People whose legs are weak or paralysed want to stand up from a chair, walk and sit down again, in rehabilitation clinics and later at home. They need a lower-limb walking exoskeleton with power at the hips and knees. The wearer keeps the balance with crutches, and a therapist sees to fitting. The first series is for tall adults, from about 1.8 m.

It is worn over indoor clothes, against sweat and knocks, with no cable showing. A therapist sets the leg lengths with no more than one key. Both legs must come off the trunk, and each apart at the knee, without tools, so that the machine goes into a car. If supply or control fails, nobody may drop to the floor.

This is a premium product, about 20 a year, from a small precision machine shop. It has no autoclave, and the volume pays for no moulding tools.

| Need | Target or limit |
|---|---|
| Wearer | up to 110 kg, hips up to 370 mm wide |
| Walking speed | 1.5 km/h |
| Walking on one charge | 4 h at an average of 59 W |
| Supply, to suit the clinic's chargers | 28.8 V nominal |
| Machine's mass | at most 21 kg |
| Wearer's hip to knee | 440 to 520 mm, matched within 12 mm |
| Wearer's knee to sole of foot | 525 to 580 mm |
| Hip movement | 95° forward, 25° back |
| Knee movement | straight to 95° |
| Width over the hips | at most 600 mm |
| Reach behind the hip axis, for sitting | at most 300 mm |
| Wearer's own shoe, inside | 285 mm long, 100 mm wide |
| Loaded joint after loss of power | folds at no more than 35° a second |

---

**What a 110 kg wearer asks of a joint**

I start with the hip in swing. A leg is about 16% of the body, so 18 kg with its centre 0.4 m below the hip. Held 25° forward it asks 18 × 9.81 × 0.4 × sin 25° = 30 N m. The machine's own leg adds 8 or 9, so the hip needs about 40 N m again and again.

The knee has its worst moment on leaving the chair. Some 1,000 N above the knees, 0.22 m behind them, gives 110 N m for each knee. At 1.5 km/h a step of 0.35 m lasts 0.84 s, in which the knee bends and straightens by about 55°. That averages 131° a second, so I ask for 180.

The foot's worst case is everything on the ball of one foot: (110 + 21) × 9.81 = 1,285 N.

**A drum thin enough for a doorway**

A linear drive along the thigh loses early. With a 50 mm lever, the arm shrinks to 29 mm at the ends of a 110° swing, so 110 N m becomes 3.8 kN, and the drive fills the length that the thigh needs for adjustment. A coaxial motor and gear is better. A planetary train of 100 to 1 needs two stages of about 35 mm; with the other 49 mm of the module that makes 119 mm a side, and with 406 mm between the drums the machine is 644 mm wide. A short strain wave set, size 25, takes 17 mm. The drum becomes 105 mm across and 66 thick.

The frameless motor gives 0.75 N m. Through 100 to 1 at about 65% efficiency that is 49 N m, and the gear is rated at 47. For the peak, the current rises from 9 to 21 A and the torque with it, to 110 N m. At 180° a second the motor turns at 3,000 rpm.

The output could hang on one bearing, but side loads from the leg would tilt it. I make the lower arm a fork. A 70 × 86 × 8 crossed roller bearing carries the gear side, and a hardened sleeve in a greased bronze bush the motor side. At a straight knee's end stop the ball load gives 1,285 × 0.134 = 172 N m, on a 40.5 mm radius 4.25 kN; even if the bush took it all, it would bear 4,250 / (22 × 4.4) = 44 MPa, of some 120 that phosphor bronze stands at rest, and it only rocks.

All four joints use this module. A knee is a hip turned round, with a small block in its stop groove so that it stops at straight. That makes 80 like modules a year, enough for good fixtures but not for forging dies. Housings, cheeks and blocks are milled from 7075 plate, and the rings and shafts are turned. The wave generator has no floating coupling, so its seats must be true: the shaft's are ground, and the lid's stub and pilot are fine-turned in one chucking.

**Legs that change length and come apart**

The thigh is a 90 × 45 mm sleeve of 6061 box section. An H-shaped 7075 slider runs in it between acetal liners. It travels 100 mm in steps of 20, so the fit is never more than 10 mm out. At full length the liners still hold 36 mm of the slider's edges at their full width. There the same 172 N m presses them with 6 × 172,000 / (26 × 36²) = 31 MPa, half of acetal's yield of about 65; creep is to be tested. A lock pin carries the load, at 1,285 / (4.9 × 3.65) = 72 MPa on its hole (the bending of its tip is to be worked out), and a second thumb screw takes up the play; their threads are M6 and M5, so they can't change places.

Below each joint a tongue plugs into a socket, at the hips with a blind-mate connector beside the latch. A hanging leg, 18 kg of wearer and about 5 of machine, doubled for a jolt, pulls with 450 N. The latch's boss sits 3.45 mm deep in the tongue and lifts by 4. Above the joints I use four M6 screws instead. They are lighter and have no play, but changing a module takes a key.

**A foot inside the shoe**

A free ankle hinge would let the toe drop, and a sprung one would have to carry the foot's moment in a narrow space beside the ankle. I take a plain strut, in one piece with the sole. Laminate would be the light choice, but there is no autoclave, so it is milled from 7075. Where the strut is 24 × 15 mm, the ball load bends it forward by 1,285 × 0.134 = 172 N m (120 MPa) and sideways by 1,285 × 0.047 = 60 N m (67 MPa). The sum is 187 MPa, and about 215 if all of it still acts at the lower clamp hole, against a yield of 503. At the root I estimate 270 MPa in compression. That is one step. Over millions, smooth 7075 stands about 160 MPa to either side of zero; a step swings by 108 to either side of its mean at the hole and 135 at the root, before that mean, notches and anodising count. So fatigue must be worked out before release, and the strut thickened if it falls short.

The strut slides 70 mm in the shank's channel, and 133 mm stay inside at full length. Two M6 screws clamp it; at 6 kN each and a friction of 0.15, its face alone holds 1.8 kN. Left slack, though, they would let the leg shorten under a standing wearer. So a third M6 screw, for the same key, sits in the shank and enters one of eight holes in the strut, 10 mm apart. Its tip goes 4.5 mm deep, and alone it would bear the ball load at 1,285 / (6 × 4.5) = 48 MPa. It lets go only after more than four turns. It doesn't catch by itself, so the therapist turns it home, pushes the foot up by hand to feel that it holds, and only then tightens the clamp screws, whose friction would hide a missed hole.

**Trunk and supply**

The pelvis must be stiff, hollow and open at the back. Milled from solid it would start as a block of 470 × 270 × 350 mm, 120 kg of aluminium. A cored sand casting in A356 with 3.5 mm walls needs only patterns and core boxes, and leaves room for everything. Its seats are milled afterwards.

Packs hung behind it would reach 242 + 12 + 53 = 307 mm, too far. So they stand inside, screwed to a milled plate that closes the hatch. Two packs of 144 Wh give 288, and four hours at 59 W take 236.

Each leg's cable runs through the pelvis arm, rolls in a loop round the hub of the hip joint, and lies in an S in the thigh slider, which the travel draws out. A 4.7 ohm resistor takes what the motors give back above 35 V, up to 35² / 4.7 = 260 W in bursts; it is rated for 50 W, so their length has to be worked out.

A holding brake would thicken each drum. Instead, three transistors short the motor's phases unless a watchdog holds them off; their gates stay charged from the bus or the turning motor. I estimate 28° a second under 110 N m.

Covers are printed in resin, mostly with 2 mm walls. The braces are sewn denim and foam on formed ABS, with 7075 stays that take the load to the screws.

**Going together**

Stator, shaft, gear, output and lid go into the housing, then the board, the fork, the latch and the covers. The thighs and shanks are built on the bench. The pelvis gets its switches, uprights, dock and corset; then the hips are bolted on and the legs plugged in. The belly closure comes last, because its anchors stand before the hips' inner covers. For service the dock plate lifts off on slack cable.

**Against the brief**

| Target | Verdict |
|---|---|
| 110 kg wearer | static strength holds where worked out above; the complete leg and fatigue are to be tested. Rising takes the knee's whole peak, so the arms must help. If a knee stalls on the way up, the control is to lower the wearer slowly back to the seat, which isn't in the model yet |
| Hips 370 mm wide | met at the drums, 406 mm apart, and between the cuffs' pads just below, 382 mm. The corset above is 278 mm wide inside; its fit is to be tested, and it must be widened if it can't spread enough |
| 1.5 km/h | to be tested |
| 4 h at 59 W, 28.8 V | met on capacity: 288 Wh for 236, and on voltage. Charging takes two outputs of 33.6 V; whether the clinic's chargers have them is to be asked |
| 21 kg | missed: about 24 kg by estimate, mostly the price of metal for laminate. The foot load rises by 2%. Pelvis and feet weigh about 4.6 kg; laminate of the same volume, from an outside shop, would save about 2, but needs moulds, whose price is to be worked out. Will the buyer accept 22 kg with them, or 24 without? |
| Hip to knee | met: 430 to 530 mm, within 10 |
| Knee to sole | met: 522 to 585 mm, counting heel and instep, in steps of 10 |
| Hip movement | met: 113° and 27° from plumb, as the uprights lean back by 3° |
| Knee movement | met: 0 to 110° |
| Width | met: 546 mm |
| Reach behind | met: 269 mm, over the studs |
| Shoe | length and width met: 274 × 94 mm. The sole is over 90 mm wide under the arch too, and the toe rises 24 mm, so the fit in real shoes is to be tested, and the arch narrowed if it binds |
| Folding without power | to be tested |
| One key for lengths; legs off without tools | met |
| Sweat and knocks | not shown: the covers' seams and the dock's vents are unsealed, so the boards need a coating, and the covers a knock test |
| No cable showing | met: in the slit under each pelvis arm, where about 5 mm of cable would show, a rubber bush covers it and reaches 1.5 mm into a notch in the hood's edge |
| 20 a year, no moulding tools | met; cost not worked out |

The ankle is the compromise I like least: the strut gives less than 2° fore and aft under the full ball load, far stiffer than a natural step. Shorter wearers will need other thigh and shank links. How true the wave generator runs, about 0.02 mm off centre by estimate, must be measured on the first modules.

The model below has the pelvis and feet in metal, not in laminate. Next to do:

1. Load the shank's lock and the complete leg, also for fatigue; release waits for this.
2. Try the stalled rise and the folding without power with a dummy; release waits for this too.
3. Settle the mass with the buyer, also before release.

design.py (build123d, millimetres) builds the pieces and their assembly, and ends with product, the parts list, where each made piece names the folder of its shop programs. Its other words: bodies: what moves as one, the first standing still; joins: how the copies of a body hold; joints: a tree, each at 0 in the pose drawn; stops: copies that meet at the end of a range; couples: gears, screws, belts and cables; springs: their two ends; cables: drawn only; order: each copy with the way it comes from, and how far; show: about six seconds of the product at work; yearly: how many are made in a year; spec: the ratings, loads, sizes and flows of such a product; drives: what moves each axis; balances: it walks, flies, swims or balances; tolerances: datums, sizes and fits that matter, by piece. Part 1 of 4:

FILE: design.py
"""Lower-limb exoskeleton: a pelvis, four like joint modules, two telescopic thighs, two shanks and the braces."""

import functools
import math
from bisect import bisect

from build123d import *


# ---- Axes and stride. The robot faces +x; its right leg is at -y.
HIP_Z, HIP_HALF = 949.7, 238  # hip centres above the floor, and to each side
THIGH, SHANK = 430, 526  # hip to knee, knee to the underside of the sole
SPLAY, LEAN = 2, 3  # the legs close in toward the feet; the uprights lean back
STRIDE = {"right": (-20.5, 3), "left": (15, 19)}  # thigh forward of plumb, knee bend
FLEXION, HIP_EXTENSION = 110, 30
THIGH_TRAVEL, THIGH_STEP, SHANK_TRAVEL = 100, 20, 70

# ---- Screws
PITCH = {2.5: 0.45, 3: 0.5, 4: 0.7, 5: 0.8, 6: 1, 8: 1, 10: 1, 12: 1, 16: 1}
CLEAR = {2.5: 2.9, 3: 3.4, 4: 4.5, 5: 5.5, 6: 6.6}
SOCKET_HEAD = {3: 5.5, 4: 7, 5: 8.5, 6: 10}
KEY = {2.5: 2, 3: 2.5, 4: 3, 5: 4, 6: 5}
SMALL_KEY = {2.5: 1.5, 3: 2, 4: 2.5, 5: 3, 6: 4}
SINK = 0.2  # countersunk heads lie this far under the face

# ---- Joint module. Z is the axis, gear at -Z and motor at +Z; Y runs up the upper arm; X is the way the joint folds.
DRUM_R, DRUM_Z, RING_Z, BAND_Z = 52.5, 33, 24.5, 14  # radius; outer faces of the caps, the orange rings, the housing
DRUM_CLEAR = 53
CAP_T, CAP_THREAD = 2, 12
CAP_NOTCH = (4, 4, 1)  # width, reach and depth of the two notches for a pin spanner under its rim
CHEEK_Z, LIP_Z, LIP_R = DRUM_Z - CAP_T, 25, 51
RIM_PCD, RETAINER_SCREWS, LID_SCREWS = 97, 8, 6
RIM_SEAT = 21.2  # the rim screws' heads bear here
SPLINE_D, SPLINE_Z, SPLINE_PCD, SPLINE_SCREWS, SPLINE_SEAT = 85, (-15.5, -5.5), 75, 12, -12.3  # size 25 short strain wave set
CUP_R, BOSS_D, BOSS_BORE, BOSS_Z, BOSS_PCD, BOSS_SCREWS = 31.9, 42, 20, (-22.5, -19.5), 32, 8  # its flexspline
CLAMP_RING_T = 7
SPIGOT_D, HOLLOW_PLAY = BOSS_BORE - 0.02, 0.1  # the flange's spigot alone centres the flexspline, whose holes have that play on the dowels
HOLLOW_D, HOLLOW_BORE, HOLLOW_Z = 7, 5.3, (-27.6, -19.6)  # dowels round two of the output screws
WAVE_Z, WAVE_PCD, WAVE_PILOT = (-9, -6), 18, 10  # web of its wave generator
RATIO = 100
ROLLER_D, ROLLER_OD, ROLLER_Z = 70, 86, (-25.5, -17.5)  # slim crossed roller bearing
PILOT_D, PILOT_Z, RETAINER_GAP = 90, -12.2, 0.2  # retainer's spigot, which presses the O-ring
STATOR_D, STATOR_BORE, STATOR_Z, WINDING = 70, 51, (4, 14), 5  # frameless motor 70 x 10
ROTOR_BORE, ROTOR_Z, AIR_GAP = 40, (2, 16), 0.6
PRESS, TIGHT = 0.02, 0.012  # seats of bearings and dowels are so much under size, and turning journals so much over
JOURNAL_D, JOURNAL_OD, FRONT_Z, REAR_Z = 25, 32, (0.5, 4.5), (13, 17)  # two bearings 6705; the front one locates the shaft, the rear one floats on the lid's stub
SNUG = 0.01  # the front seat, the lid's pilot and the wave generator's are so tight, and the stub so loose, that the generator runs about 0.02 off the spline's centre
FRONT_SEAT = JOURNAL_OD - SNUG  # the housing is warmed for bearing and lid
SEAL_D, SEAL_Z, WALL_Z, WALL_BORE = 24, (-4.5, -0.5), -2, 29  # lip seal and the wall between gear and motor
IDLER_D, IDLER_BORE, IDLER_OD, IDLER_Z = 17, 22, 26, (22.5, 27.5)
IDLER_PLAY, IDLER_PRESS, IDLER_EDGE = 0.08, 0.04, 0.3  # pressing both in takes up half of that play
LID_PILOT, LID_UNDER, LID_NOTCH = 76, 22, 12
RIM_POCKET_R, LID_DOWEL_AT, LID_DOWEL_Z = 45.2, 132, 7.5  # the dowel takes the stop's force into the housing
SENSOR_D, ENCODER_Z, POT_Z, SENSOR_FLAT, LEAD_Z = 20, (11.7, 14.7), (14.7, 21.5), 6.3, 20
WINDOW_D, WINDOW_Y, WINDOW_LEVELS = 20, 18.3, (18.3, 21.5)  # a window in the lid's hub that passes the sensors' plugs
POT_PIN, POT_PIN_FLAT, POT_PIN_END = 4, 1.5, 18.5  # it enters last, when journal and dowels already guide the cheek
STOP_R, STOP_W, STOP_Z, STOP_LUG, STOP_MARGIN = 40.5, 8, 17.5, (185, 200), 1.5  # groove in the lid, the lug in it at a straight joint, and the overrun
STOP_GROOVE = (STOP_LUG[0] - HIP_EXTENSION - STOP_MARGIN, STOP_LUG[1] + FLEXION + STOP_MARGIN)  # in a knee a block fills its start, so that the joint stops at straight

ARM_END, ARM_TOP, ARM_HALF = 133, 7, 38  # the housing's arm
ARM = [(-46, 0), (-ARM_HALF, 100, 60), (-ARM_HALF, ARM_END, 3), (ARM_HALF, ARM_END, 3), (ARM_HALF, 94, 20), (22, 66, 12), (22, 0)]
LAP_HALF, LAP_START, LAP_Z = 28, 105, 7  # channel in that arm for the upright or the thigh slider
LAP_HOLES = [(x, y) for x in (-18, 18) for y in (112, 126)]
DRIVER = [(-38, 57, 2), (-28, 57, 2), (-28, 70, 2), (11, 70, 2), (11, 57, 2), (21, 57, 2), (21, 68, 2), (37, 96, 2), (37, 130, 2), (-38, 130, 2)]  # joint board
DRIVER_HOLES, DRIVER_Z, BOARD_T = [(-33.5, 62), (16.5, 62), (-33, 125), (33, 125)], 9, 1.6
HEAT_PAD = (-32, 24, 87, 103)  # under the bridge
BUS_IN, BUS_OUT, PHASE_PLUG = (0, 130), (-19, 70), (1, 66)  # mouths of its lying plugs
PLUG_PEG = 4.6  # a Micro-Fit header's peg lies this far behind its mouth
BUS_PLUG = (12, 9.2, 22.5)  # room for its mate 43025-0600, which is 9.65 wide, stands 7.7 out of that mouth and has its latch at 20.9: width, reach, top
SENSOR_PLUGS = {"pot": (16, 70), "encoder": (17, 76), "hall": (19, 82), "lamp": (-33.5, 76)}  # its upright plugs

BLOCK_END, BLOCK_HALF, TONGUE_TOP = -127.5, 40, 18.5  # lower block and the cheeks' tongues
BLOCK = [(-BLOCK_HALF, 0), (-BLOCK_HALF, BLOCK_END, 3), (BLOCK_HALF, BLOCK_END, 3), (BLOCK_HALF, -98, 12), (25, -72, 24), (25, 0)]
BLOCK_SCREWS = [(-33, -52), (16, -67), (-31, -84), (31, -102), (-31, -121), (31, -121)]
BLOCK_DOWELS = [(-31, -68), (-31, -101)]
NECK_HALF, NECK_STEPS = 25, [(57.5, 29.5), (61, 26), (64.5, 22.5)]  # radius and face of each step from a cheek's disc down to its tongue
OUTPUT_LIP_R = 45.5
SOCKET_HALF, SOCKET_TOP, COUPLING_PLAY = 22, -78, 0.05  # the coupling
PLUG_X, PLUG_W, PLUG_Z, PLUG_SCREW = -12.5, 12, (-6, 8), 9  # its connector
LAMP_HOLE, LAMP_HOLE_D = (-1, -61), 6
LATCH_Y, LATCH_D, LATCH_ROD, LATCH_IN, LATCH_TRAVEL = -93, 10, 6, 10.5, 4
TONGUE_END, LATCH_RAMP = SOCKET_TOP - 0.2, 4
GRIP_W, GRIP_H, GRIP_TOP, TAB_Z, TAB_T, TAB_W, TAB_END = 26, 20, 27, 25.1, 1.5, 28, -166
SPRING_Z, SPRING_D, SPRING_WIRE = (-28.3, -19.5), 9, 0.7
BUSH_BORE = LATCH_ROD + 0.15  # pressing the bush in closes it by 0.04

COVER_Z, COVER_WALL, COVER_EDGE = 25, 2, 4
UPPER_SEAM, LOWER_SEAM, SEAM_GAP, END_WALL = 135, -128, 0.6, 1.5
UPPER_COVER = [(-50, 0), (-41.5, 122, 200), (-41.5, 150), (41.5, 150), (41.5, 88, 30), (26.5, 61, 22), (31, 30), (31, 0)]
LOWER_COVER = [(-49, 0), (-44, -110, 200), (-44, -150), (44, -150), (45, -96, 25), (28, -70, 24), (32, -30), (32, 0)]
UPPER_TIPS, LOWER_TIPS, PLINTH_TIP = (26, 46.5), (-26.5, -45), -41.5  # at -X and +X the walls end square beside the drum, on a land of 1 at least
UPPER_SCREW_Y, LOWER_SCREW_Y, COVER_SCREW_Z, COVER_GRIP = 115, -112, 4, 2
PLINTH_HALF, PLINTH_Z, SHORT_PLINTH, LONG_PLINTH = 28, 31.5, -68.5, -122  # raised tongues of the lower covers
LAMP_W, LAMP_H, LAMP_Y, LAMP_T = 50, 6.5, -63.5, 3.5

# ---- Thigh, in the frame of the hip's lower arm
SLEEVE_W, SLEEVE_T, SLEEVE_WALL, SLEEVE_END = 90, 45, 3, -291
RAW_WALL, BORE_R = 4, 8  # the box section as bought; its bore is milled to size for head and liners, whose corners are round
BORE_X, BORE_Z = SLEEVE_W / 2 - SLEEVE_WALL, SLEEVE_T / 2 - SLEEVE_WALL
HEAD_BRIDGE, HEAD_END, HEAD_SCREW_Y = -141, -172, -162
SLIDER_T, SLIDER_WEB, CHANNEL_HALF, EAR_W, EAR_H, EAR_T = 26, 2.5, 19.5, 4, 8, 12  # an H section
CHANNEL_Y, CHANNEL_LID, CHANNEL_SCREWS = 142, 10.5, [(12, 154), (-10, 281)]  # the cable's channel and its cover, in the frame of the knee housing
EAR_STOP, LINER_TOP, LINER_LIP = HEAD_BRIDGE - EAR_H - THIGH_TRAVEL, -201, 7
LOCK_Y, LOCK_D, LOCK_DEPTH, LOCK_THREAD, LOCK_FLANGE, LOCK_GAP = -271, 5, 5.5, 10, 3, 0.5
PIN_THREAD, CLAMP_THREAD = 6, 5  # unlike, so that lock pin and slide clamp can't change places
LOOP_W, LOOP_T, LOOP_Y, LOOP_Z, LOOP_SCREWS = 19, 10, (-242, -132), -12.5, (-236.5, -137.5)
CUFF_OFF, CUFF_ROWS, CUFF_GAUGE, CUFF_BOSS = 34.5, (-160, -196), 17, 10
CUFF_SCREWS = [(x, y) for x in (-CUFF_GAUGE / 2, CUFF_GAUGE / 2) for y in CUFF_ROWS]
NUT_STRIP_W, NUT_STRIP_T, NUT_BAR_W, NUT_X, NUT_PLAY = 29, 6, 10, 35, 0.1  # tapped bars behind the sleeve's wall

# ---- Shank, in the frame of the knee's lower arm with +Z outward
SHANK_END, SHOULDER_HALF, SHOULDER_END, SPINE_TIP = -384, 38, -162, 15
SHANK_COVER = [(LOWER_SEAM - SEAM_GAP, 44, -24, 24), (SHANK_END, 18, -19, 9)]  # y, half width, inner face, outer face
SHANK_SCREWS, SHANK_SCREW_Z = (-176, -345), -7
CLAMP_Y, CLAMP_PITCH = -276, 26
SHANK_LOCK_Y, SHANK_STEP = -260, 10  # the lock screw in the shank, and the steps of its holes in the strut
RECESS_W, RECESS_RIM = 16, (19, 1)  # the recess for the clamp's screws; width and depth of the step round it
STRUT_W, STRUT_T, STRUT_Z, STRUT_TOP, STRUT_BENDS = 24, 15, -7.5, -180, (6, 8)  # its outer face; its top, inside the shank; the radii outside and inside its root
STRUT_TAPER = [(10, 55), (STRUT_T, 120), (STRUT_T, 258), (7, 282)]
MOUTH_L, MOUTH_EASE = 35, 0.5  # the channel is eased at its mouth, so that the strut bears where the walls are thick
BACKING_W, BACKING_T, BACKING_Y = 26, 6, (-384, -256)
SHIN_Y, SHIN_ARM_H, SHIN_ROOT, SHIN_SCREWS_Z = -148, 20, 50, (-5.5, 7.5)
FRAME_X, FRAME_Z, FRAME_H, WINDOW_Z, WINDOW_H = (86, 98), (-136, -36), 40, (-128, -62), 24
FRAME_SCREWS_Z, ROD_D, ROD_L = (-42, -51), 6, 80
SHIN_FRONT, SHIN_MID, SWIVEL_W, SWIVEL_H, SWIVEL_SCREW = 66, 95, 26, 20, 7
PAD_SLIDE, PAD_TILT = (-19.8, 5.5), (-21, 21)  # how far a shin pad can be set outward on its rod, and tilted
SOLE_HEEL, SOLE_BALL, SOLE_TOE, TOE_R, TOE_ANGLE = -58, 134, 216, 150, 30  # ahead of the knee axis; the toe curves up from the ball
BALL_Y = 62  # the middle of the ball lies so far inboard
ARCH, ARCH_SPAN = 2.5, (-18, 102)  # the underside clears the floor by so much, between heel and ball
TIP_T, HEEL_T, ARCH_T, BALL_T = 3, 4, 8, 5  # the sole tapers with the moment of a 110 kg wearer who rolls over it
SOLE_PLAN = [(SOLE_HEEL, 33, 28), (-18, 28, 20), (-2, -STRUT_Z, 10), (86, -STRUT_Z, 20), (106, 20, 30), (142, 12, 60), (SOLE_TOE, 21, 40),
             (SOLE_TOE, 102, 38), (138, 108, 200), (90, 102, 200), (SOLE_HEEL, 97, 32)]  # from the heel along the outer edge, and back along the inner
STRUT_BACK = [(15, ARCH + ARCH_T, 10), (9, 56, 90), (-STRUT_W / 2, 108, 90)]  # its edges, up from the sole
STRUT_FRONT = [(60, ARCH + ARCH_T, 30), (42, 64, 150), (STRUT_W / 2, 118, 90)]

# ---- Pelvis, about the middle between the hips
BACK_X, PARTING, SHELL_WALL, DRAFT = -241, 205, 3.5, 1
PELVIS_PATH = [60, (175, 90), 96]  # its outer face in plan, from the middle of the back
PELVIS_ROWS = [(0, 60, 4, 352), (44, 60, 5, 351), (68, 60, 16, 342), (85, 59, 50, 318), (100, 57, 102, 300), (118, 54, 139, 293),
               (148, 48, 151, 291), (200, 38, 153, 289), (270, 30, 154, 283), (335, 28, 155, 274), (431, 27, 159, 261)]  # along it: thickness, bottom, top
END_CAP = 25
UPRIGHT_HALF, UPRIGHT_TOP = 33, 243
UPRIGHT_HOLES = [(x, y) for x in (-21, 21) for y in (184, 207, 230)]
CABLE_EXIT, EXIT_D = (157, -20), 16  # where a leg's cable leaves the arm, in the frame of the upright; the hole passes its plug
ANCHOR_SEAT, ANCHOR_T = -39.5, 2.5  # the plate that holds the ladder straps lies on the inner face of the arm
HOOD_TOP, HOOD_COLLAR, HOOD_SCREW_Y = 256, 152, 172
BUSH_L, BUSH_DROP = 14, 6.5  # the cable's bush, and how far it reaches down from the arm, into a notch in the hood's collar
DOCK_X, DOCK_T, DOCK_FLOOR, DOCK_HALF, DOCK_Z, SEAT_TOP = -242, 12, 3, 66, (28, 304), 328
HATCH_HALF, HATCH_Z, HATCH_RIM = 50, (42, 298), 10
DOCK_HOLES = [(y, z) for y in (-56.5, 56.5) for z in (62, 136, 210, 284)]
PACK, PACK_Z, PACK_THREAD = (76, 88, 53), (88, 178), 7  # eight 21700 cells each, and in the 9 mm over them the inserts and the protection board
DOCK_SIDE, SIDE_COVER_Z, SIDE_BULGE, SIDE_SCREWS = 61.5, (42, 303), (157, 255), (171, 231)
STUD_Y, STUD_OFF = 28, (12, -24)
MAIN_BOARD, MAIN_T, MAIN_Z, MAIN_STAND = (94, 70), 2, 261, 5
MAIN_HOLES = [(x, y) for x in (-42, 42) for y in (-30, 30)]
MAIN_PLUGS = {"low pack": (9, -29), "high pack": (-14, -29), "charge": (31, -29), "brake": (8, 5), "right": (-40, -6), "left": (40, -6), "stop": (41, 17), "antenna": (0, 28),
              "power": (36.3, -17), "low wake": (-7, 6.6), "high wake": (-13.5, 6.6)}
JACK_AT, JACK_D, JACK_SCREW, VENT_Y, VENT_Z, VENT_PITCH, VENTS = (-44.5, 186), 8.2, 9, 43, 78, 5.5, 9
BUTTON_S, SWITCH_S, BUTTON_Z = 205, 158, 292  # stop button and power switch on the left arm
BRAKE_X, BRAKE_Z, BRAKE_HOLES = -186.5, 270, (39.7, 21.4)  # the brake resistor's seat inside the front wall

# ---- Braces. A path is the outer face in plan: straights and (radius, angle) turns. Rows give bottom and top edge along it.
CLOTH, FOAM, WEBBING, HEM, BINDING_W, BINDING_T = 1.5, 8, 1.5, 4, 9, 0.6
STIFFENER = 1.5  # it only wraps round the wearer; in each brace a metal stay takes the load
LINED = CLOTH + STIFFENER  # how far inside its path a brace's stiffener ends
CORSET_X, CORSET_TILT, CORSET_BACK, CORSET_SIDE, CORSET_R, WING_R, WING = -181, 3.5, 80, 12, 110, 92, 38
CORSET_HALF = [(0, -250, 196), (26, -246, 194), (62, -198, 170), (105, -136, 138), (160, -120, 122), (270, -114, 101), (335, -110, 88), (407, -104, 56)]
CORSET_SCREWS = [(y, z) for y in (-25, 25) for z in (-173, -10)]
CORSET_STAY_W, CORSET_STAY_Z = 66, (-200, 182)
STRIP_W, STRIP_L, STRIP_Z = 50, 32, (169, -223)  # webbing down the middle of the back, above and below the pelvis
PLEAT_ROWS, PLEAT_PITCH, PLEAT_ANGLE = [(68, -128, -93), (88, -140, -98), (104, -123, -102), (128, -114, -108)], 3.5, 33  # ribbed panels, from the middle of the back
BELLY_T, BELLY_WRAP, BELLY_Z, BELT_Z, BELT_W, LADDER_W = 12, 26, (-114, 70), (22, -58), 38, 18
BELT_WRAP, RING_WIRE, RING_PITCH = 10, 4, 16
THIGH_R, THIGH_ALONG, THIGH_ACROSS = 76, 34, 24
THIGH_PATH = [THIGH_ACROSS / 2, (THIGH_R, 90), THIGH_ALONG, (THIGH_R, 90), THIGH_ACROSS, (THIGH_R, 90), THIGH_ALONG, (THIGH_R, 90), THIGH_ACROSS / 2 - 1]  # from the front, round the inner side, back and outer side
THIGH_ROWS = [(0, -312, -166), (143, -320, -188), (304, -316, -176), (375, -314, -140), (415, -348, -75), (431, -396, -46), (454, -400, -42),
              (468, -390, -48), (484, -340, -70), (526, -315, -130), (587, -312, -164)]
THIGH_STAY_ROWS = [(0, -259, -229), (30, -256, -220), (80, -240, -184), (133, -220, -142), (177, -218, -138)]  # from the back round to the outer side
THIGH_STRAP_Z, STRAP_W, SLING_Z, SLING_W = -252, 38, -197, 56
SHIN_R, SHIN_ALONG, SHIN_ACROSS = 45, 31, 26
SHIN_PATH = [10, (SHIN_R, 90), SHIN_ACROSS, (SHIN_R, 90), SHIN_ALONG, (SHIN_R, 90), SHIN_ACROSS, (SHIN_R, 68), 3]  # from the inner side, round the front, outer side and back
SHIN_ROWS = [(0, -232, -126), (50, -260, -94), (92, -264, -76), (135, -260, -84), (190, -238, -118), (280, -230, -134), (352, -230, -134)]
SHIN_STAY_PATH, SHIN_STAY_Z, SHIN_STAY_TAPER = [(SHIN_R, 35), SHIN_ACROSS, (SHIN_R, 35)], (-250, -88), 15  # down the front, and so much shorter at its edges
SHIN_PAD_PATH = [SHIN_PATH[0] - 3, (SHIN_R + 1, 90), SHIN_ACROSS - 2, (SHIN_R + 1, 90), SHIN_ALONG - 3, *SHIN_PATH[5:]]  # the foam runs on over that stay
SHIN_STRAP_Z = -190


# ======================================================================================== Features

ADD, CUT, KEEP = Mode.ADD, Mode.SUBTRACT, Mode.INTERSECT
HERE, FLIP, TURN = Location(), Rot(180, 0, 0), Rot(0, 180, 0)
POINT = math.tan(math.radians(20))  # of a 140 degree drill


def rounded(before, corner, after, r):
    """Start, middle and end of the arc that rounds a corner."""
    a, b = (before - corner).normalized(), (after - corner).normalized()
    half = math.radians(a.get_angle(b)) / 2
    if not r or half > 1.5707:
        return corner, corner, corner
    return corner + a * (r / math.tan(half)), corner + (a + b).normalized() * (r / math.sin(half) - r), corner + b * (r / math.tan(half))


def outline(corners):
    """A polygon; a corner's third number is its radius."""
    area = sum(a[0] * b[1] - b[0] * a[1] for a, b in zip(corners, corners[1:] + corners[:1]))
    corners = corners[:: 1 if area > 0 else -1]
    spots = [Vector(c[:2]) for c in corners]
    turns = [rounded(spots[k - 1], spots[k], spots[(k + 1) % len(spots)], sum(c[2:])) for k, c in enumerate(corners)]
    edges = []
    for (start, middle, end), after in zip(turns, turns[1:] + turns[:1]):
        if start != end:
            edges.append(Edge.make_three_point_arc(start, middle, end))
        if end != after[0]:
            edges.append(Edge.make_line(end, after[0]))
    return Sketch([Face(Wire(edges))])


def oblong(x0, x1, y0, y1, r=0):
    return outline([(x0, y0, r), (x1, y0, r), (x1, y1, r), (x0, y1, r)])


def discs(d, at=((0, 0),)):
    with BuildSketch() as sketch:
        with Locations(*at):
            Circle(d / 2)
    return sketch.sketch


def slot(a, b, width):
    with BuildSketch() as sketch:
        SlotCenterPoint(((a[0] + b[0]) / 2, (a[1] + b[1]) / 2), b, width)
    return sketch.sketch


def arc_slot(r, start, end, width):
    with BuildSketch() as sketch:
        with BuildLine() as line:
            CenterArc((0, 0), r, start, end - start)
        SlotArc(line.edge(), width)
    return sketch.sketch


def inset(sketch, by):
    with BuildSketch() as smaller:
        add(sketch)
        offset(amount=-by)
    return smaller.sketch


def joined(a, b, radius, where):
    """Two sketches as one, rounded where they meet."""
    with BuildSketch() as sketch:
        add(a)
        add(b)
        fillet([v for v in sketch.vertices() if where(v)], radius)
    return sketch.sketch


def polar(r, angle):
    return r * math.cos(math.radians(angle)), r * math.sin(math.radians(angle))


def circle_of(pcd, count, start=0):
    return [polar(pcd / 2, start + 360 * k / count) for k in range(count)]


def both(half):
    """A symmetric outline from its half at +x."""
    return half + [(-c[0], *c[1:]) for c in reversed(half)]


def prism(sketch, z0, z1, mode=ADD, on=Plane.XY):
    extrude(on.offset(z0) * sketch, z1 - z0, dir=on.z_dir, mode=mode)


def round_body(profile):
    """A body of revolution about Z through (r, z) corners."""
    with BuildPart() as body:
        revolve(Plane.XZ * outline(profile), Axis.Z)
    return body.part


def turned(profile, mode=ADD, at=((0, 0),), on=Plane.XY):
    body = round_body(profile)
    add([on.location * Pos(x, y) * body for x, y in at], mode=mode)


def ring(bore, d, z0, z1, edge=0):
    """The profile of a ring, its four edges broken."""
    a, b = bore / 2, d / 2
    if not edge:
        return [(a, z0), (b, z0), (b, z1), (a, z1)]
    return [(a, z0 + edge), (a + edge, z0), (b - edge, z0), (b, z0 + edge), (b, z1 - edge), (b - edge, z1), (a + edge, z1), (a, z1 - edge)]


def holes(at, d, z0, z1, on=Plane.XY):
    prism(discs(d, at), min(z0, z1), max(z0, z1), CUT, on)


def blind(at, d, z0, z1, on=Plane.XY):
    """Drilled from z0 to z1, and ending in the drill's point."""
    point = math.copysign(d / 2 * POINT, z1 - z0)
    turned([(0, z0), (d / 2, z0), (d / 2, z1), (0, z1 + point)], CUT, at, on)


def tapped(at, m, z0, z1, on=Plane.XY):
    """A blind thread from z0 to z1, drilled two pitches deeper."""
    r, way = (m - PITCH[m]) / 2, math.copysign(1, z1 - z0)
    floor = z1 + way * 2 * PITCH[m]
    turned([(0, z0), (m / 2, z0), (m / 2, z1), (r, z1), (r, floor), (0, floor + way * r * POINT)], CUT, at, on)


def counterbored(at, m, z0, seat, z1, on=Plane.XY):
    head, shank = SOCKET_HEAD[m] / 2 + 0.25, CLEAR[m] / 2
    turned([(0, z0), (head, z0), (head, seat), (shank, seat), (shank, z1), (0, z1)], CUT, at, on)


def countersunk(at, m, z0, z1, on=Plane.XY, above=0.5):
    """For a head of ISO 10642 that lies SINK under the face at z0."""
    way, r = math.copysign(1, z1 - z0), 1.12 * m + SINK
    turned([(0, z0 - way * above), (r, z0 - way * above), (r, z0), (CLEAR[m] / 2, z0 + way * (r - CLEAR[m] / 2)), (CLEAR[m] / 2, z1), (0, z1)], CUT, at, on)


def edge_plane(side):
    """Looks out of the edge at +X or -X; its own x is the piece's Y, and its y is side times Z."""
    return Plane((0, 0, 0), (0, 1, 0), (side, 0, 0))


def edge_threads(spots, m, x, depth):
    """Blind threads at (y, z) in the two edges at +x and -x."""
    for side in (1, -1):
        tapped([(y, side * z) for y, z in spots], m, x, x - depth, edge_plane(side))


def cover_holes(spots, x):
    """A cover's screw holes at (y, z), into the edges of a frame at +x and -x."""
    for side in (1, -1):
        turned([(0, x - 1), (CLEAR[2.5] / 2, x - 1), (CLEAR[2.5] / 2, x + COVER_GRIP), (2.6, x + COVER_GRIP), (2.6, x + 15), (0, x + 15)], CUT, [(y, side * z) for y, z in spots], edge_plane(side))


def mirrored(part, about=Plane.XY):
    with BuildPart() as other:
        add(mirror(part, about, mode=Mode.PRIVATE))
    return other.part


# ---- Bands: pieces that follow a path of straights and turns


def length(path):
    return sum(math.radians(abs(p[1])) * p[0] if isinstance(p, tuple) else p for p in path)


def walk(path, s, off=0):
    """Place and heading s along a path that starts at the origin toward +x, and off to its left."""
    x = y = heading = 0
    for k, p in enumerate(path):
        run = s if k == len(path) - 1 else min(s, length([p]))
        if isinstance(p, tuple):
            r = math.copysign(p[0], p[1])
            x, y = x + r * (math.sin(heading + run / r) - math.sin(heading)), y - r * (math.cos(heading + run / r) - math.cos(heading))
            heading += run / r
        else:
            x, y = x + run * math.cos(heading), y + run * math.sin(heading)
        s -= run
        if s <= 0:
            break
    return x - off * math.sin(heading), y + off * math.cos(heading), heading


def on_path(path, s, off=0, z=0):
    """A frame on the path: X along it, Y to its left."""
    x, y, heading = walk(path, s, off)
    return Pos(x, y, z) * Rot(0, 0, math.degrees(heading))


def ramp(rise, r0, r1, angle):
    """The straight between two turns by angle that together make a path step aside by rise."""
    return (rise - (r0 + r1) * (1 - math.cos(math.radians(angle)))) / math.sin(math.radians(angle))


def smooth(rows, s):
    """The rows' values at s, on curves that pass through them and never overshoot."""
    k = min(max(bisect([r[0] for r in rows], s) - 1, 0), len(rows) - 2)
    a, b = rows[k], rows[k + 1]
    h, out = b[0] - a[0], []
    t = (s - a[0]) / h
    for i in range(1, len(a)):
        rate = lambda j: (rows[j + 1][i] - rows[j][i]) / (rows[j + 1][0] - rows[j][0])
        mean = lambda p, q: 2 * p * q / (p + q) if p * q > 0 else 0
        p, q = mean(rate(max(k - 1, 0)), rate(k)), mean(rate(k), rate(min(k + 1, len(rows) - 2)))
        out.append((1 + 2 * t) * (1 - t) ** 2 * a[i] + t * (1 - t) ** 2 * h * p + t * t * (3 - 2 * t) * b[i] + t * t * (t - 1) * h * q)
    return out


def edge_rows(rows, s0, s1, corner, trim=0):
    """(s, bottom, top) at close steps from s0 to s1, trim inside the rows, with round corners at both ends."""
    turns = [corner * (1 - math.cos(k * math.pi / 16)) for k in range(8)] if corner else []
    count = round((s1 - s0 - 2 * corner) / 5)
    steps = [s0 + d for d in turns] + [s0 + corner + (s1 - s0 - 2 * corner) * k / count for k in range(count + 1)] + [s1 - d for d in reversed(turns)]
    out = []
    for s in steps:
        (low, high), before, after = smooth(rows, s), smooth(rows, s - 6), smooth(rows, s + 6)
        short = max(corner - min(s - s0, s1 - s), 0)
        drop = corner - math.sqrt(max(corner**2 - short**2, 0))
        steep = [math.hypot(1, (b - a) / 12) for a, b in zip(before, after)]
        out.append((s, low + drop + trim * steep[0], high - drop - trim * steep[1]))
    return out


def band_plan(path, off0, off1):
    """The strip between two offsets to the left of the path."""
    marks = [length(path[:k]) for k in range(len(path) + 1)]
    with BuildSketch() as plan:
        with BuildLine():
            for off in (off0, off1):
                for p, a, b in zip(path, marks, marks[1:]):
                    spots = [walk(path, s, off)[:2] for s in (a, (a + b) / 2, b)]
                    ThreePointArc(*spots) if isinstance(p, tuple) else Line(spots[0], spots[2])
            for s in (0, marks[-1]):
                Line(walk(path, s, off0)[:2], walk(path, s, off1)[:2])
        make_face()
    return plan.sketch


def band(path, off0, off1, edges):
    """A sheet that stands on the path, cut square to its face along the given edges."""
    corners = [(off0 - 1, 1), (off1 + 1, 1), (off1 + 1, 2), (off0 - 1, 2)]
    points = [[Vector(*walk(path, row[0], off)[:2], row[i]) for row in edges] for off, i in corners]
    rails = [Edge.make_spline(p, parameters=list(range(len(edges)))) for p in points]
    faces = [Face.make_surface_from_curves(a, b) for a, b in zip(rails, rails[1:] + rails[:1])]
    faces += [Face(Wire.make_polygon([p[k] for p in points])) for k in (0, -1)]
    with BuildPart() as sheet:
        prism(band_plan(path, off0, off1), min(r[1] for r in edges) - 2, max(r[2] for r in edges) + 2)
        add(Solid(Shell(faces)).fix(), mode=KEEP)
    return sheet.part


def holes_across(path, spots, d):
    with Locations(*[on_path(path, s, 0, z) * Rot(90, 0, 0) for s, z in spots]):
        Cylinder(d / 2, 30, mode=CUT)


# ======================================================================================== Standard parts


def hexagon(across):
    return outline([polar(across / math.sqrt(3), 60 * k) for k in range(6)])


@functools.cache
def make_screw(name):
    """ISO 4762, 7380, 10642 and 4026, by name."""
    kind, size = name.split()
    m, long = map(float, size[1:].split("x"))
    r, tip = m / 2, min(0.12 * m, 0.6)
    shank = [(0, -long), (r - tip, -long), (r, tip - long)]
    head, top, key, deep = {
        "ISO4762": ([(r, 0), (SOCKET_HEAD.get(m, 0) / 2, 0), (SOCKET_HEAD.get(m, 0) / 2, 0.9 * m), (SOCKET_HEAD.get(m, 0) / 2 - 0.1 * m, m)], m, KEY[m], 0.55 * m),
        "ISO7380": ([(r, 0), (0.945 * m, 0), (0.945 * m, 0.08 * m), (0.86 * m, 0.22 * m), (0.4 * m, 0.55 * m)], 0.55 * m, SMALL_KEY[m], 0.35 * m),
        "ISO10642": ([(r, -0.62 * m), (1.12 * m, 0)], 0, SMALL_KEY[m], 0.44 * m),
        "ISO4026": ([(r, 0)], 0, r, 0.49 * m),
    }[kind]
    with BuildPart() as screw:
        turned(shank + head + [(0, top)])
        prism(hexagon(key), top - deep, top, CUT)
    return screw.part


def make_dowel(d, long):
    with BuildPart() as pin:
        turned([(0, 0), (d / 2 - 0.5, 0), (d / 2, 0.5), (d / 2, long - 0.5), (d / 2 - 0.5, long), (0, long)])
    return pin.part


def make_ring(bore, d, z0, z1, edge=0):
    """A bearing's ring, a washer or a spring."""
    with BuildPart() as part:
        turned(ring(bore, d, z0, z1, edge))
    return part.part


def make_o_ring(bore, cord):
    with BuildPart() as part:
        Torus((bore + cord) / 2, cord / 2)
    return part.part


# ======================================================================================== Joint module: bought parts

SPLINE_HOLES = circle_of(SPLINE_PCD, SPLINE_SCREWS, 15)
BOSS_HOLES = circle_of(BOSS_PCD, BOSS_SCREWS, 22.5)
HOLLOW_HOLES = BOSS_HOLES[::4]
WAVE_HOLES = circle_of(WAVE_PCD, 4, 45)
RETAINER_HOLES = circle_of(RIM_PCD, RETAINER_SCREWS, 22.5)
LID_HOLES = circle_of(RIM_PCD, LID_SCREWS)
LID_DOWEL = polar(RIM_POCKET_R, LID_DOWEL_AT)


def make_circular_spline():
    with BuildPart() as spline:
        turned(ring(2 * CUP_R + 0.2, SPLINE_D, *SPLINE_Z, 0.3))
        counterbored(SPLINE_HOLES, 3, SPLINE_Z[0], SPLINE_SEAT, SPLINE_Z[1])
    return spline.part


def make_flexspline():
    (z0, z1), boss = BOSS_Z, BOSS_D / 2
    with BuildPart() as cup:
        turned([(BOSS_BORE / 2, z0), (boss, z0), (boss, z0 + 1.1), (CUP_R, z0 + 1.1, 1.5), (CUP_R, SPLINE_Z[1]), (CUP_R - 0.6, SPLINE_Z[1]),
                (CUP_R - 0.6, z0 + 1.7, 0.9), (boss, z0 + 1.7), (boss, z1), (BOSS_BORE / 2, z1)])
        holes(BOSS_HOLES, CLEAR[5], z0, z1)
        holes(HOLLOW_HOLES, HOLLOW_D + HOLLOW_PLAY, z0, z1)
    return cup.part


def make_wave_generator():
    (z0, z1), r = WAVE_Z, CUP_R - 0.7
    with BuildPart() as cam:
        turned([(WAVE_PILOT / 2, z0), (22, z0), (22, z0 - 3), (r, z0 - 3), (r, SPLINE_Z[1]), (22, SPLINE_Z[1]), (22, z1), (WAVE_PILOT / 2, z1)])
        holes(WAVE_HOLES, CLEAR[3], z0, z1)
    return cam.part


def roller_track(play):
    """Where the two rings of the crossed roller bearing meet, from bottom to top."""
    r, z = (ROLLER_D + ROLLER_OD) / 4 + play, sum(ROLLER_Z) / 2
    return [(r, ROLLER_Z[0]), (r, z - 2), (r + 2, z), (r, z + 2), (r, ROLLER_Z[1])]


def make_roller_outer():
    with BuildPart() as part:
        turned([(ROLLER_OD / 2, ROLLER_Z[1]), (ROLLER_OD / 2, ROLLER_Z[0])] + roller_track(0.05))
    return part.part


def make_roller_inner():
    with BuildPart() as part:
        turned([(ROLLER_D / 2, ROLLER_Z[1]), (ROLLER_D / 2, ROLLER_Z[0])] + roller_track(-0.05))
    return part.part


def make_stator():
    with BuildPart() as stack:
        turned(ring(STATOR_BORE, STATOR_D, *STATOR_Z))
        with Locations((0, 0, sum(STATOR_Z) / 2)), PolarLocations(STATOR_BORE / 2, 18):
            Box(2.4, 1.2, STATOR_Z[1] - STATOR_Z[0], mode=CUT)  # slot mouths
    return stack.part


def make_windings():
    with BuildPart() as coils:
        for z in (STATOR_Z[0] - WINDING, STATOR_Z[1]):
            turned(ring(STATOR_BORE + 2.6, STATOR_D - 4, z, z + WINDING, 1))
        with Locations((0, 0, STATOR_Z[0] - WINDING), (0, 0, STATOR_Z[1] + WINDING)), PolarLocations(30, 18):
            Box(9, 1, 7, mode=CUT)  # between the coils
    return coils.part


def make_hall_board():
    top = STATOR_Z[1] + WINDING
    with BuildPart() as board:
        prism(arc_slot(29.5, 15, 70, 6), top, top + 1.2)
        prism(discs(2, [polar(29.5, a) for a in (19, 43, 67)]), top + 1.2, top + 2.5)
    return board.part


def make_rotor():
    r = STATOR_BORE / 2 - AIR_GAP
    with BuildPart() as rotor:
        turned(ring(ROTOR_BORE, 2 * r, *ROTOR_Z))
        with Locations((0, 0, sum(ROTOR_Z) / 2)), PolarLocations(r, 20):
            Box(5, 0.5, ROTOR_Z[1] - ROTOR_Z[0], mode=CUT)  # between the magnets
    return rotor.part


def make_lip_seal():
    (z0, z1), a, b = SEAL_Z, SEAL_D / 2, JOURNAL_OD / 2
    with BuildPart() as seal:
        turned([(a, z0 + 1), (a + 1, z0), (a + 1.5, z1 - 1), (b - 1, z1 - 1), (b - 1, z0), (b, z0), (b, z1), (a + 0.6, z1)])
    return seal.part


def make_encoder():
    with BuildPart() as reader:
        prism(discs(SENSOR_D - 0.1), *ENCODER_Z)
    return reader.part


def make_magnet():
    with BuildPart() as magnet:
        prism(discs(6), 0, 2.5)
    return magnet.part


def make_pot_case():
    with BuildPart() as case:
        turned(ring(8.1, SENSOR_D - 0.1, *POT_Z))
        prism(oblong(-10, 10, SENSOR_FLAT, 11), *POT_Z, CUT)
    return case.part


def pot_pin(play=0):
    """The pin with a flat that turns the potentiometer."""
    return discs(POT_PIN + 2 * play) & oblong(-3, 3, -3, POT_PIN_FLAT + play)


def make_pot_rotor():
    with BuildPart() as rotor:
        prism(discs(8), POT_Z[0] + 0.5, POT_Z[1])
        prism(pot_pin(0.03), *POT_Z, CUT)
        turned([(0, POT_Z[1] - 1.2), (POT_PIN_FLAT, POT_Z[1] - 1.2), (POT_PIN_FLAT + 1.2, POT_Z[1]), (0, POT_Z[1])], CUT)  # lead-in
    return rotor.part


def make_heat_pad():
    with BuildPart() as pad:
        prism(oblong(*HEAT_PAD, 2), ARM_TOP, DRIVER_Z)
    return pad.part


def make_connector(way):
    """One half of the blind-mate connector, from the floor of the coupling upward (1) or downward (-1)."""
    with BuildPart() as half:
        prism(oblong(PLUG_X - PLUG_W / 2, PLUG_X + PLUG_W / 2, SOCKET_TOP, SOCKET_TOP + way * 20, 3), *PLUG_Z)
        pins = oblong(PLUG_X - 3, PLUG_X + 3, SOCKET_TOP, SOCKET_TOP + 4)
        if way > 0:
            prism(inset(pins, -0.1), -2.1, 6.1, CUT)
        else:
            prism(pins, -2, 6)
        holes([(PLUG_X, SOCKET_TOP + way * PLUG_SCREW)], 3, PLUG_Z[0], PLUG_Z[0] + 5)
    return half.part


def make_lamp():
    with BuildPart() as bar:
        prism(oblong(-LAMP_W / 2, LAMP_W / 2, LAMP_Y - LAMP_H / 2, LAMP_Y + LAMP_H / 2, 1), PLINTH_Z - LAMP_T, PLINTH_Z)
    return bar.part


# ======================================================================================== Joint module: made parts


def make_joint_housing():
    """The middle band of the drum and the upper arm in one."""
    a, b, spline, stator, pilot = (JOURNAL_OD - PRESS) / 2, WALL_BORE / 2, SPLINE_D / 2, STATOR_D / 2 + 0.025, LID_PILOT / 2
    bore = [(0, -BAND_Z), (PILOT_D / 2 + 0.4, -BAND_Z), (PILOT_D / 2, 0.4 - BAND_Z), (PILOT_D / 2, PILOT_Z + 1.2), (spline + 0.3, PILOT_Z + 1.2), (spline, PILOT_Z + 1.5),
            (spline, SPLINE_Z[1]), (CUP_R + 1, SPLINE_Z[1]), (CUP_R + 1, SEAL_Z[0]), (a + 0.3, SEAL_Z[0]), (a, SEAL_Z[0] + 0.3), (a, SEAL_Z[1]), (b, SEAL_Z[1]), (b, FRONT_Z[0]),
            (FRONT_SEAT / 2, FRONT_Z[0]), (FRONT_SEAT / 2, FRONT_Z[1] - 0.3), (FRONT_SEAT / 2 + 0.3, FRONT_Z[1]), (a + 2.5, FRONT_Z[1]), (a + 2.5, WALL_Z), (stator - 1, WALL_Z), (stator - 1, STATOR_Z[0]), (stator, STATOR_Z[0]),
            (stator, BAND_Z - 2.4), (stator + 0.4, BAND_Z - 2), (pilot, BAND_Z - 2), (pilot, BAND_Z - 0.4), (pilot + 0.4, BAND_Z), (0, BAND_Z)]
    with BuildPart() as housing:
        prism(joined(discs(2 * DRUM_R), outline(ARM), 4.2, lambda v: abs(math.hypot(v.X, v.Y) - DRUM_R) < 0.01 and v.Y > 1), -BAND_Z, ARM_TOP)
        prism(discs(2 * DRUM_R), ARM_TOP, BAND_Z)
        prism(discs(6.5, DRIVER_HOLES), ARM_TOP, DRIVER_Z)
        turned(bore, CUT)
        prism(oblong(-LAP_HALF, LAP_HALF, LAP_START - 0.2, ARM_END + 10, 4.2), -LAP_Z, DRIVER_Z, CUT)
        prism(outline([(-35, 68, 4.2), (-28, 68, 2), (-28, 54, 4.2), (11, 54, 4.2), (11, 68, 2), (18, 68, 5), (33, 99, 5), (-35, 99, 5)]), -BAND_Z, ARM_TOP - 3, CUT)  # lightening
        for start in range(12, 360, 360 // LID_SCREWS):  # pockets between the lid's screws
            prism(arc_slot(RIM_POCKET_R, start + 15 * (start == LID_DOWEL_AT), start + 36, 8.6), -4.5, BAND_Z, CUT)
        blind([LID_DOWEL], 5 - PRESS, BAND_Z, LID_DOWEL_Z - 0.7)
        holes(LAP_HOLES, CLEAR[6], -BAND_Z, -LAP_Z)
        tapped(SPLINE_HOLES, 3, SPLINE_Z[1], SPLINE_Z[1] + 6)
        tapped(RETAINER_HOLES, 3, -BAND_Z, -BAND_Z + 6)
        tapped(LID_HOLES, 3, BAND_Z, BAND_Z - 6)
        tapped(DRIVER_HOLES, 3, DRIVER_Z, DRIVER_Z - 6)
        edge_threads([(UPPER_SCREW_Y, z) for z in (-COVER_SCREW_Z, COVER_SCREW_Z)], 2.5, ARM_HALF, 7)
    return housing.part


def make_bearing_retainer():
    """The orange ring on the gear side. It stands just clear of the housing, so that its screws clamp the bearing."""
    seat, pilot, face = ROLLER_OD / 2, PILOT_D / 2 - 0.01, -BAND_Z - RETAINER_GAP
    with BuildPart() as retainer:
        turned([(seat - 3, ROLLER_Z[0] - 1.5), (pilot, ROLLER_Z[0] - 1.5), (pilot, -RING_Z), (DRUM_R - 0.3, -RING_Z), (DRUM_R, 0.3 - RING_Z), (DRUM_R, face - 0.3), (DRUM_R - 0.3, face),
                (pilot, face), (pilot, PILOT_Z - 0.3), (pilot - 0.3, PILOT_Z), (seat + 0.3, PILOT_Z), (seat, PILOT_Z - 0.3), (seat, ROLLER_Z[0]), (seat - 3, ROLLER_Z[0])])
        counterbored(RETAINER_HOLES, 3, -RING_Z, -RIM_SEAT, -BAND_Z)
    return retainer.part


def make_bearing_spacer():
    """Between the crossed roller bearing and the circular spline."""
    with BuildPart() as spacer:
        turned(ring(ROLLER_OD - 6, ROLLER_OD - 0.1, ROLLER_Z[1], SPLINE_Z[0]))
    return spacer.part


def make_output_flange():
    """Carries the flexspline inside and the crossed roller bearing outside."""
    (z0, z1), seat, pilot, top = ROLLER_Z, (ROLLER_D + TIGHT) / 2, BOSS_BORE / 2, BOSS_Z[1] + 4.5
    with BuildPart() as flange:
        turned([(0, z0 + 1.7), (pilot, z0 + 1.7), (pilot, z0 + 0.3), (pilot + 0.3, z0), (seat - 0.3, z0), (seat, z0 + 0.3), (seat, z1), (seat + 2.5, z1), (seat + 2.5, z1 + 1.2), (CUP_R + 0.7, z1 + 1.2),
                (CUP_R + 0.7, BOSS_Z[0]), (SPIGOT_D / 2, BOSS_Z[0]), (SPIGOT_D / 2, top - 0.4), (SPIGOT_D / 2 - 0.4, top), (0, top)])
        holes(BOSS_HOLES, CLEAR[5], z0, BOSS_Z[0])
        holes(HOLLOW_HOLES, HOLLOW_D - PRESS, z0, BOSS_Z[0])
    return flange.part


def make_clamp_ring():
    """The nut ring inside the flexspline, pressed on the flange's spigot."""
    with BuildPart() as clamp:
        turned(ring(SPIGOT_D - 0.06, BOSS_D - 0.5, BOSS_Z[1], BOSS_Z[1] + CLAMP_RING_T, 0.4))
        holes(BOSS_HOLES, 5, BOSS_Z[1], BOSS_Z[1] + CLAMP_RING_T)
    return clamp.part


MAGNET_Z = ENCODER_Z[0] - 4.2

def make_rotor_shaft(stock=0):
    """As turned it has stock on both bearing seats and on the wave generator's pilot, which are ground.."""
    a, b, drum, pilot, floor = (JOURNAL_D + TIGHT) / 2, (JOURNAL_OD - PRESS) / 2, ROTOR_BORE / 2 - 0.015, (WAVE_PILOT + SNUG / 2) / 2, MAGNET_Z + 2.5
    with BuildPart() as shaft:
        turned([(0, WAVE_Z[0] + 0.5), (pilot - 0.3, WAVE_Z[0] + 0.5), (pilot + stock, WAVE_Z[0] + 0.8 + stock), (pilot + stock, WAVE_Z[1]), (SEAL_D / 2 - 0.4, WAVE_Z[1]),
                (SEAL_D / 2, WAVE_Z[1] + 1), (SEAL_D / 2, SEAL_Z[1] + 0.3), (a + stock, FRONT_Z[0]), (a + stock, FRONT_Z[1]), (a + 1.2, FRONT_Z[1]),
                (a + 1.2, FRONT_Z[1] + 0.7), (drum - 0.4, FRONT_Z[1] + 0.7), (drum, FRONT_Z[1] + 1.1), (drum, ROTOR_Z[1]), (drum + 1.5, ROTOR_Z[1]), (drum + 1.5, REAR_Z[1]), (b + 0.3, REAR_Z[1]),
                (b - stock, REAR_Z[1] - 0.3 - stock), (b - stock, REAR_Z[0]), (b - 1.3, REAR_Z[0]), (b - 1.3, floor), (3.05, floor), (3.05, MAGNET_Z), (0, MAGNET_Z)])
        tapped(WAVE_HOLES, 3, WAVE_Z[1], WAVE_Z[1] + 6)
    return shaft.part


def make_motor_lid(stock=0):
    """The orange ring on the motor side. Its stub carries the rotor's rear bearing and holds both sensors. As milled it has stock on stub and pilot, which are turned."""
    a, hub, room, pilot, seat, bore = (JOURNAL_D - SNUG) / 2, IDLER_OD / 2 + 3, STATOR_D / 2 + 0.2, (LID_PILOT + SNUG) / 2, IDLER_OD / 2, SENSOR_D / 2
    foot, top = ENCODER_Z[0] - 1, IDLER_Z[1] - 0.5
    with BuildPart() as lid:
        turned([(0, foot), (a - 0.3, foot), (a + stock, foot + 0.3 + stock), (a + stock, REAR_Z[1]), (a + 1.2, REAR_Z[1]), (a + 1.2, REAR_Z[1] + 0.6), (hub, REAR_Z[1] + 0.6), (hub, LID_UNDER), (room, LID_UNDER), (room, BAND_Z - 1.8),
                (pilot - 0.3, BAND_Z - 1.8), (pilot + stock, BAND_Z - 1.5 + stock), (pilot + stock, BAND_Z), (DRUM_R, BAND_Z), (DRUM_R, RING_Z), (hub, RING_Z), (hub, top), (seat + 0.3, top), (seat, top - 0.3), (seat, IDLER_Z[0]),
                (seat - 1.5, IDLER_Z[0]), (seat - 1.5, POT_Z[1] + 0.5), (bore, POT_Z[1] + 0.5), (bore, ENCODER_Z[0]), (0, ENCODER_Z[0])])
        prism(oblong(-LID_NOTCH, LID_NOTCH, hub + 4, DRUM_R + 10, 5), 0, RING_Z, CUT)  # way for the leads
        prism(arc_slot(STOP_R, *STOP_GROOVE, STOP_W), STOP_Z, RING_Z, CUT)
        holes([LID_DOWEL], 5.03, BAND_Z, RING_Z)
        counterbored(LID_HOLES, 3, RING_Z, RIM_SEAT, BAND_Z)
        prism(discs(WINDOW_D, [(0, WINDOW_Y)]), *WINDOW_LEVELS, CUT)
    return lid.part


def make_idler_bush():
    return make_ring(IDLER_BORE, IDLER_OD + IDLER_PRESS, *IDLER_Z, IDLER_EDGE)


def make_idler_sleeve(stock=0):
    """Hardened."""
    return make_ring(IDLER_D - 2 * stock, IDLER_BORE - IDLER_PLAY + 2 * stock, *IDLER_Z, IDLER_EDGE + stock)


def make_stop_block():
    """Fills the start of a knee's stop groove."""
    end = STOP_LUG[0] - STOP_MARGIN
    with BuildPart() as block:
        prism(arc_slot(STOP_R, STOP_GROOVE[0] - 0.07, end, STOP_W - 0.2), STOP_Z, RING_Z)
        prism(discs(STOP_W, [polar(STOP_R, end)]), STOP_Z, RING_Z, CUT)
        prism(outline([(0, 0), polar(DRUM_R, end - 3), polar(DRUM_R, end + 10)]), STOP_Z, RING_Z, CUT)
    return block.part


def block_outline(clear):
    return outline(BLOCK) - discs(2 * clear)


def cheek(under, lip):
    """One side of the fork, at +Z: a disc with a lip, a neck that steps down, and a tongue that closes the coupling's socket."""
    (r, top), *steps = NECK_STEPS
    neck = oblong(-NECK_HALF, NECK_HALF, BLOCK_END, 0)
    first = joined(discs(2 * DRUM_R), neck & discs(2 * r), 3.2, lambda v: abs(math.hypot(v.X, v.Y) - DRUM_R) < 0.01 and v.Y < -1)
    with BuildPart() as side:
        prism(discs(2 * DRUM_R), top, CHEEK_Z)
        prism(first, LIP_Z, top)
        prism(discs(2 * lip), LIP_Z, under, CUT)
        prism(first - discs(2 * DRUM_CLEAR), TONGUE_TOP, LIP_Z)
        for r, top in steps:
            prism((neck & discs(2 * r)) - discs(2 * DRUM_CLEAR), TONGUE_TOP, top)
        prism(block_outline(DRUM_CLEAR), BAND_Z, TONGUE_TOP)
        holes(BLOCK_SCREWS, CLEAR[4], BAND_Z, TONGUE_TOP)
        holes(BLOCK_DOWELS, 5.02, BAND_Z, TONGUE_TOP)
        holes([(0, LATCH_Y)], LATCH_D, BAND_Z, TONGUE_TOP)
    return side.part


def make_output_cheek():
    z0 = ROLLER_Z[0]
    with BuildPart() as side:
        add(mirrored(cheek(2 - z0, OUTPUT_LIP_R)))
        turned([(0, z0 - 2), (ROLLER_D / 2 + 3, z0 - 2), (ROLLER_D / 2 + 3, z0), (BOSS_BORE / 2 - 0.01, z0), (BOSS_BORE / 2 - 0.01, z0 + 1.2), (BOSS_BORE / 2 - 0.31, z0 + 1.5), (0, z0 + 1.5)])
        countersunk(BOSS_HOLES, 5, -CHEEK_Z, z0)
        holes([(0, 0)], CAP_THREAD, -CHEEK_Z, z0 + 1.5)
        holes(HOLLOW_HOLES, HOLLOW_D + 0.02, -CHEEK_Z, z0)
        holes([LAMP_HOLE], LAMP_HOLE_D, -CHEEK_Z, -BAND_Z)
    return side.part


def make_idler_cheek():
    under, a = IDLER_Z[1] + 0.5, (IDLER_D + IDLER_PRESS) / 2
    with BuildPart() as side:
        add(cheek(under, LIP_R))
        turned([(0, IDLER_Z[0] - 0.3), (a - 0.3, IDLER_Z[0] - 0.3), (a, IDLER_Z[0]), (a, IDLER_Z[1]), (a + 1.2, IDLER_Z[1]), (a + 1.2, under), (0, under)])
        with BuildPart():
            prism(pot_pin(), POT_PIN_END, IDLER_Z[0])
            turned([(0, POT_PIN_END), (POT_PIN / 2 - 0.4, POT_PIN_END), (POT_PIN / 2 + 0.1, POT_PIN_END + 0.5), (POT_PIN / 2 + 0.1, IDLER_Z[0]), (0, IDLER_Z[0])], KEEP)
        prism(arc_slot(STOP_R, STOP_LUG[0] - 12, STOP_LUG[1] + 12, STOP_W + 3), LIP_Z, under)
        prism(arc_slot(STOP_R, *STOP_LUG, STOP_W - 0.6), STOP_Z + 0.5, LIP_Z)
        prism(oblong(PLUG_X - 3.5, LAMP_HOLE[0] + LAMP_HOLE_D / 2, -67, -22, 4.2), BAND_Z, CHEEK_Z, CUT)  # way for the leads
        holes([(0, 0)], CAP_THREAD, CHEEK_Z, CHEEK_Z - 6)
        holes([(0, 0)], CAP_THREAD - 1, CHEEK_Z, CHEEK_Z - 7.5)
    return side.part


def make_drum_cap():
    """Screws into its cheek by a stub in the middle."""
    r, (wide, reach, deep) = CAP_THREAD / 2, CAP_NOTCH
    with BuildPart() as cap:
        turned([(0, CHEEK_Z - 5), (r - 0.7, CHEEK_Z - 5), (r, CHEEK_Z - 4.3), (r, CHEEK_Z - 1.5), (r - 0.8, CHEEK_Z - 1.5), (r - 0.8, CHEEK_Z), (DRUM_R, CHEEK_Z), (DRUM_R, DRUM_Z, 1.5), (0, DRUM_Z)])
        for side in (1, -1):
            prism(slot((0, side * (DRUM_R - reach + wide / 2)), (0, side * (DRUM_R + wide)), wide), CHEEK_Z, CHEEK_Z + deep, CUT)
    return cap.part


def connector_pocket(y0, y1, way):
    prism(oblong(PLUG_X - PLUG_W / 2 - 0.5, PLUG_X + PLUG_W / 2 + 0.5, y0, y1, 3.2), PLUG_Z[0], SLEEVE_T, CUT)
    counterbored([(PLUG_X, SOCKET_TOP + way * PLUG_SCREW)], 3, -BAND_Z, PLUG_Z[0] - 4, PLUG_Z[0])


def make_lower_block():
    """Joins the two cheeks and forms the socket of the coupling."""
    with BuildPart() as block:
        prism(block_outline(DRUM_CLEAR + 0.5), -BAND_Z, BAND_Z)
        prism(oblong(-SOCKET_HALF, SOCKET_HALF, BLOCK_END - 10, SOCKET_TOP, 4.2), -BAND_Z, BAND_Z, CUT)
        prism(outline(both([(SOCKET_HALF, BLOCK_END + 1), (SOCKET_HALF + 1, BLOCK_END)])), -BAND_Z, BAND_Z, CUT)  # lead-in
        connector_pocket(SOCKET_TOP - 5, SOCKET_TOP + 21, 1)
        holes([LAMP_HOLE], LAMP_HOLE_D, -BAND_Z, BAND_Z)
        for side in (1, -1):
            tapped(BLOCK_SCREWS, 4, side * BAND_Z, side * (BAND_Z - 8.5))
        holes(BLOCK_DOWELS, 5 - PRESS, -BAND_Z, BAND_Z)
        edge_threads([(LOWER_SCREW_Y, z) for z in (-COVER_SCREW_Z, COVER_SCREW_Z)], 2.5, BLOCK_HALF, 7)
    return block.part


def make_latch_grip():
    """The orange latch: its boss drops into the seat in the coupling's tongue."""
    y0, y1, r = LATCH_Y - GRIP_H / 2, LATCH_Y + GRIP_H / 2, LATCH_D / 2 - 0.05
    with BuildPart() as grip:
        prism(oblong(-GRIP_W / 2, GRIP_W / 2, y0, y1, 2.5), TONGUE_TOP, GRIP_TOP)
        prism(oblong(3 - GRIP_W / 2, GRIP_W / 2 - 3, y0 - 5, y1 - 3, 2.2), TAB_Z, GRIP_TOP, CUT)
        turned([(0, LATCH_IN), (r - 0.4, LATCH_IN), (r, LATCH_IN + 0.4), (r, TONGUE_TOP), (0, TONGUE_TOP)], at=[(0, LATCH_Y)])
        holes([(0, LATCH_Y)], 4, LATCH_IN, TAB_Z)
    return grip.part


def make_latch_rod():
    """Runs through the coupling to the spring on the inner side."""
    z0, stop, r = SPRING_Z[0], SPRING_Z[1] - LATCH_TRAVEL, LATCH_ROD / 2 - 0.025
    with BuildPart() as rod:
        turned([(0, z0 - 1.5), (5.5, z0 - 1.5), (5.5, z0), (3.7, z0), (3.7, stop), (r, stop), (r, LATCH_IN - 0.4), (r - 0.4, LATCH_IN), (1.45, LATCH_IN), (1.45, LATCH_IN + 1.5), (2, LATCH_IN + 1.5), (2, LATCH_IN + 7), (1.5, LATCH_IN + 7.5), (0, LATCH_IN + 7.5)])
        prism(oblong(-6, 6, -0.8, 0.8), z0 - 1.5, z0 - 0.6, CUT)  # screwdriver slot
    return rod.part


def make_latch_bush():
    r = LATCH_D / 2 + 0.02
    with BuildPart() as bush:
        turned([(BUSH_BORE / 2, SPRING_Z[1]), (6.5, SPRING_Z[1]), (6.5, -TONGUE_TOP), (r, -TONGUE_TOP), (r, -BAND_Z - 0.6), (r - 0.3, -BAND_Z - 0.3), (BUSH_BORE / 2, -BAND_Z - 0.3)])
    return bush.part


def make_pull_tab():
    neck, top = GRIP_W / 2 - 3.5, LATCH_Y - GRIP_H / 2 - 2
    with BuildPart() as tab:
        prism(outline(both([(neck, LATCH_Y + 6.5, 2), (neck, top, 1), (TAB_W / 2, top, 1), (TAB_W / 2, TAB_END, 1)])), TAB_Z, TAB_Z + TAB_T)
        holes([(0, LATCH_Y)], CLEAR[4], TAB_Z, TAB_Z + TAB_T)
    return tab.part


def make_driver_board():
    with BuildPart() as board:
        prism(outline(DRIVER), 0, BOARD_T)
        holes(DRIVER_HOLES, 3.2, 0, BOARD_T)
        holes([(BUS_IN[0], BUS_IN[1] - PLUG_PEG), (BUS_OUT[0], BUS_OUT[1] + PLUG_PEG)], 3, 0, BOARD_T)
    return board.part


# ---- Covers: half shells that meet at Z = 0


def pillow(sketch, z0, z1, edge):
    """A prism whose top edges are rounded."""
    with BuildPart() as body:
        prism(sketch, z0, z1)
        fillet(body.edges().group_by(Axis.Z)[-1], edge)
    return body.part
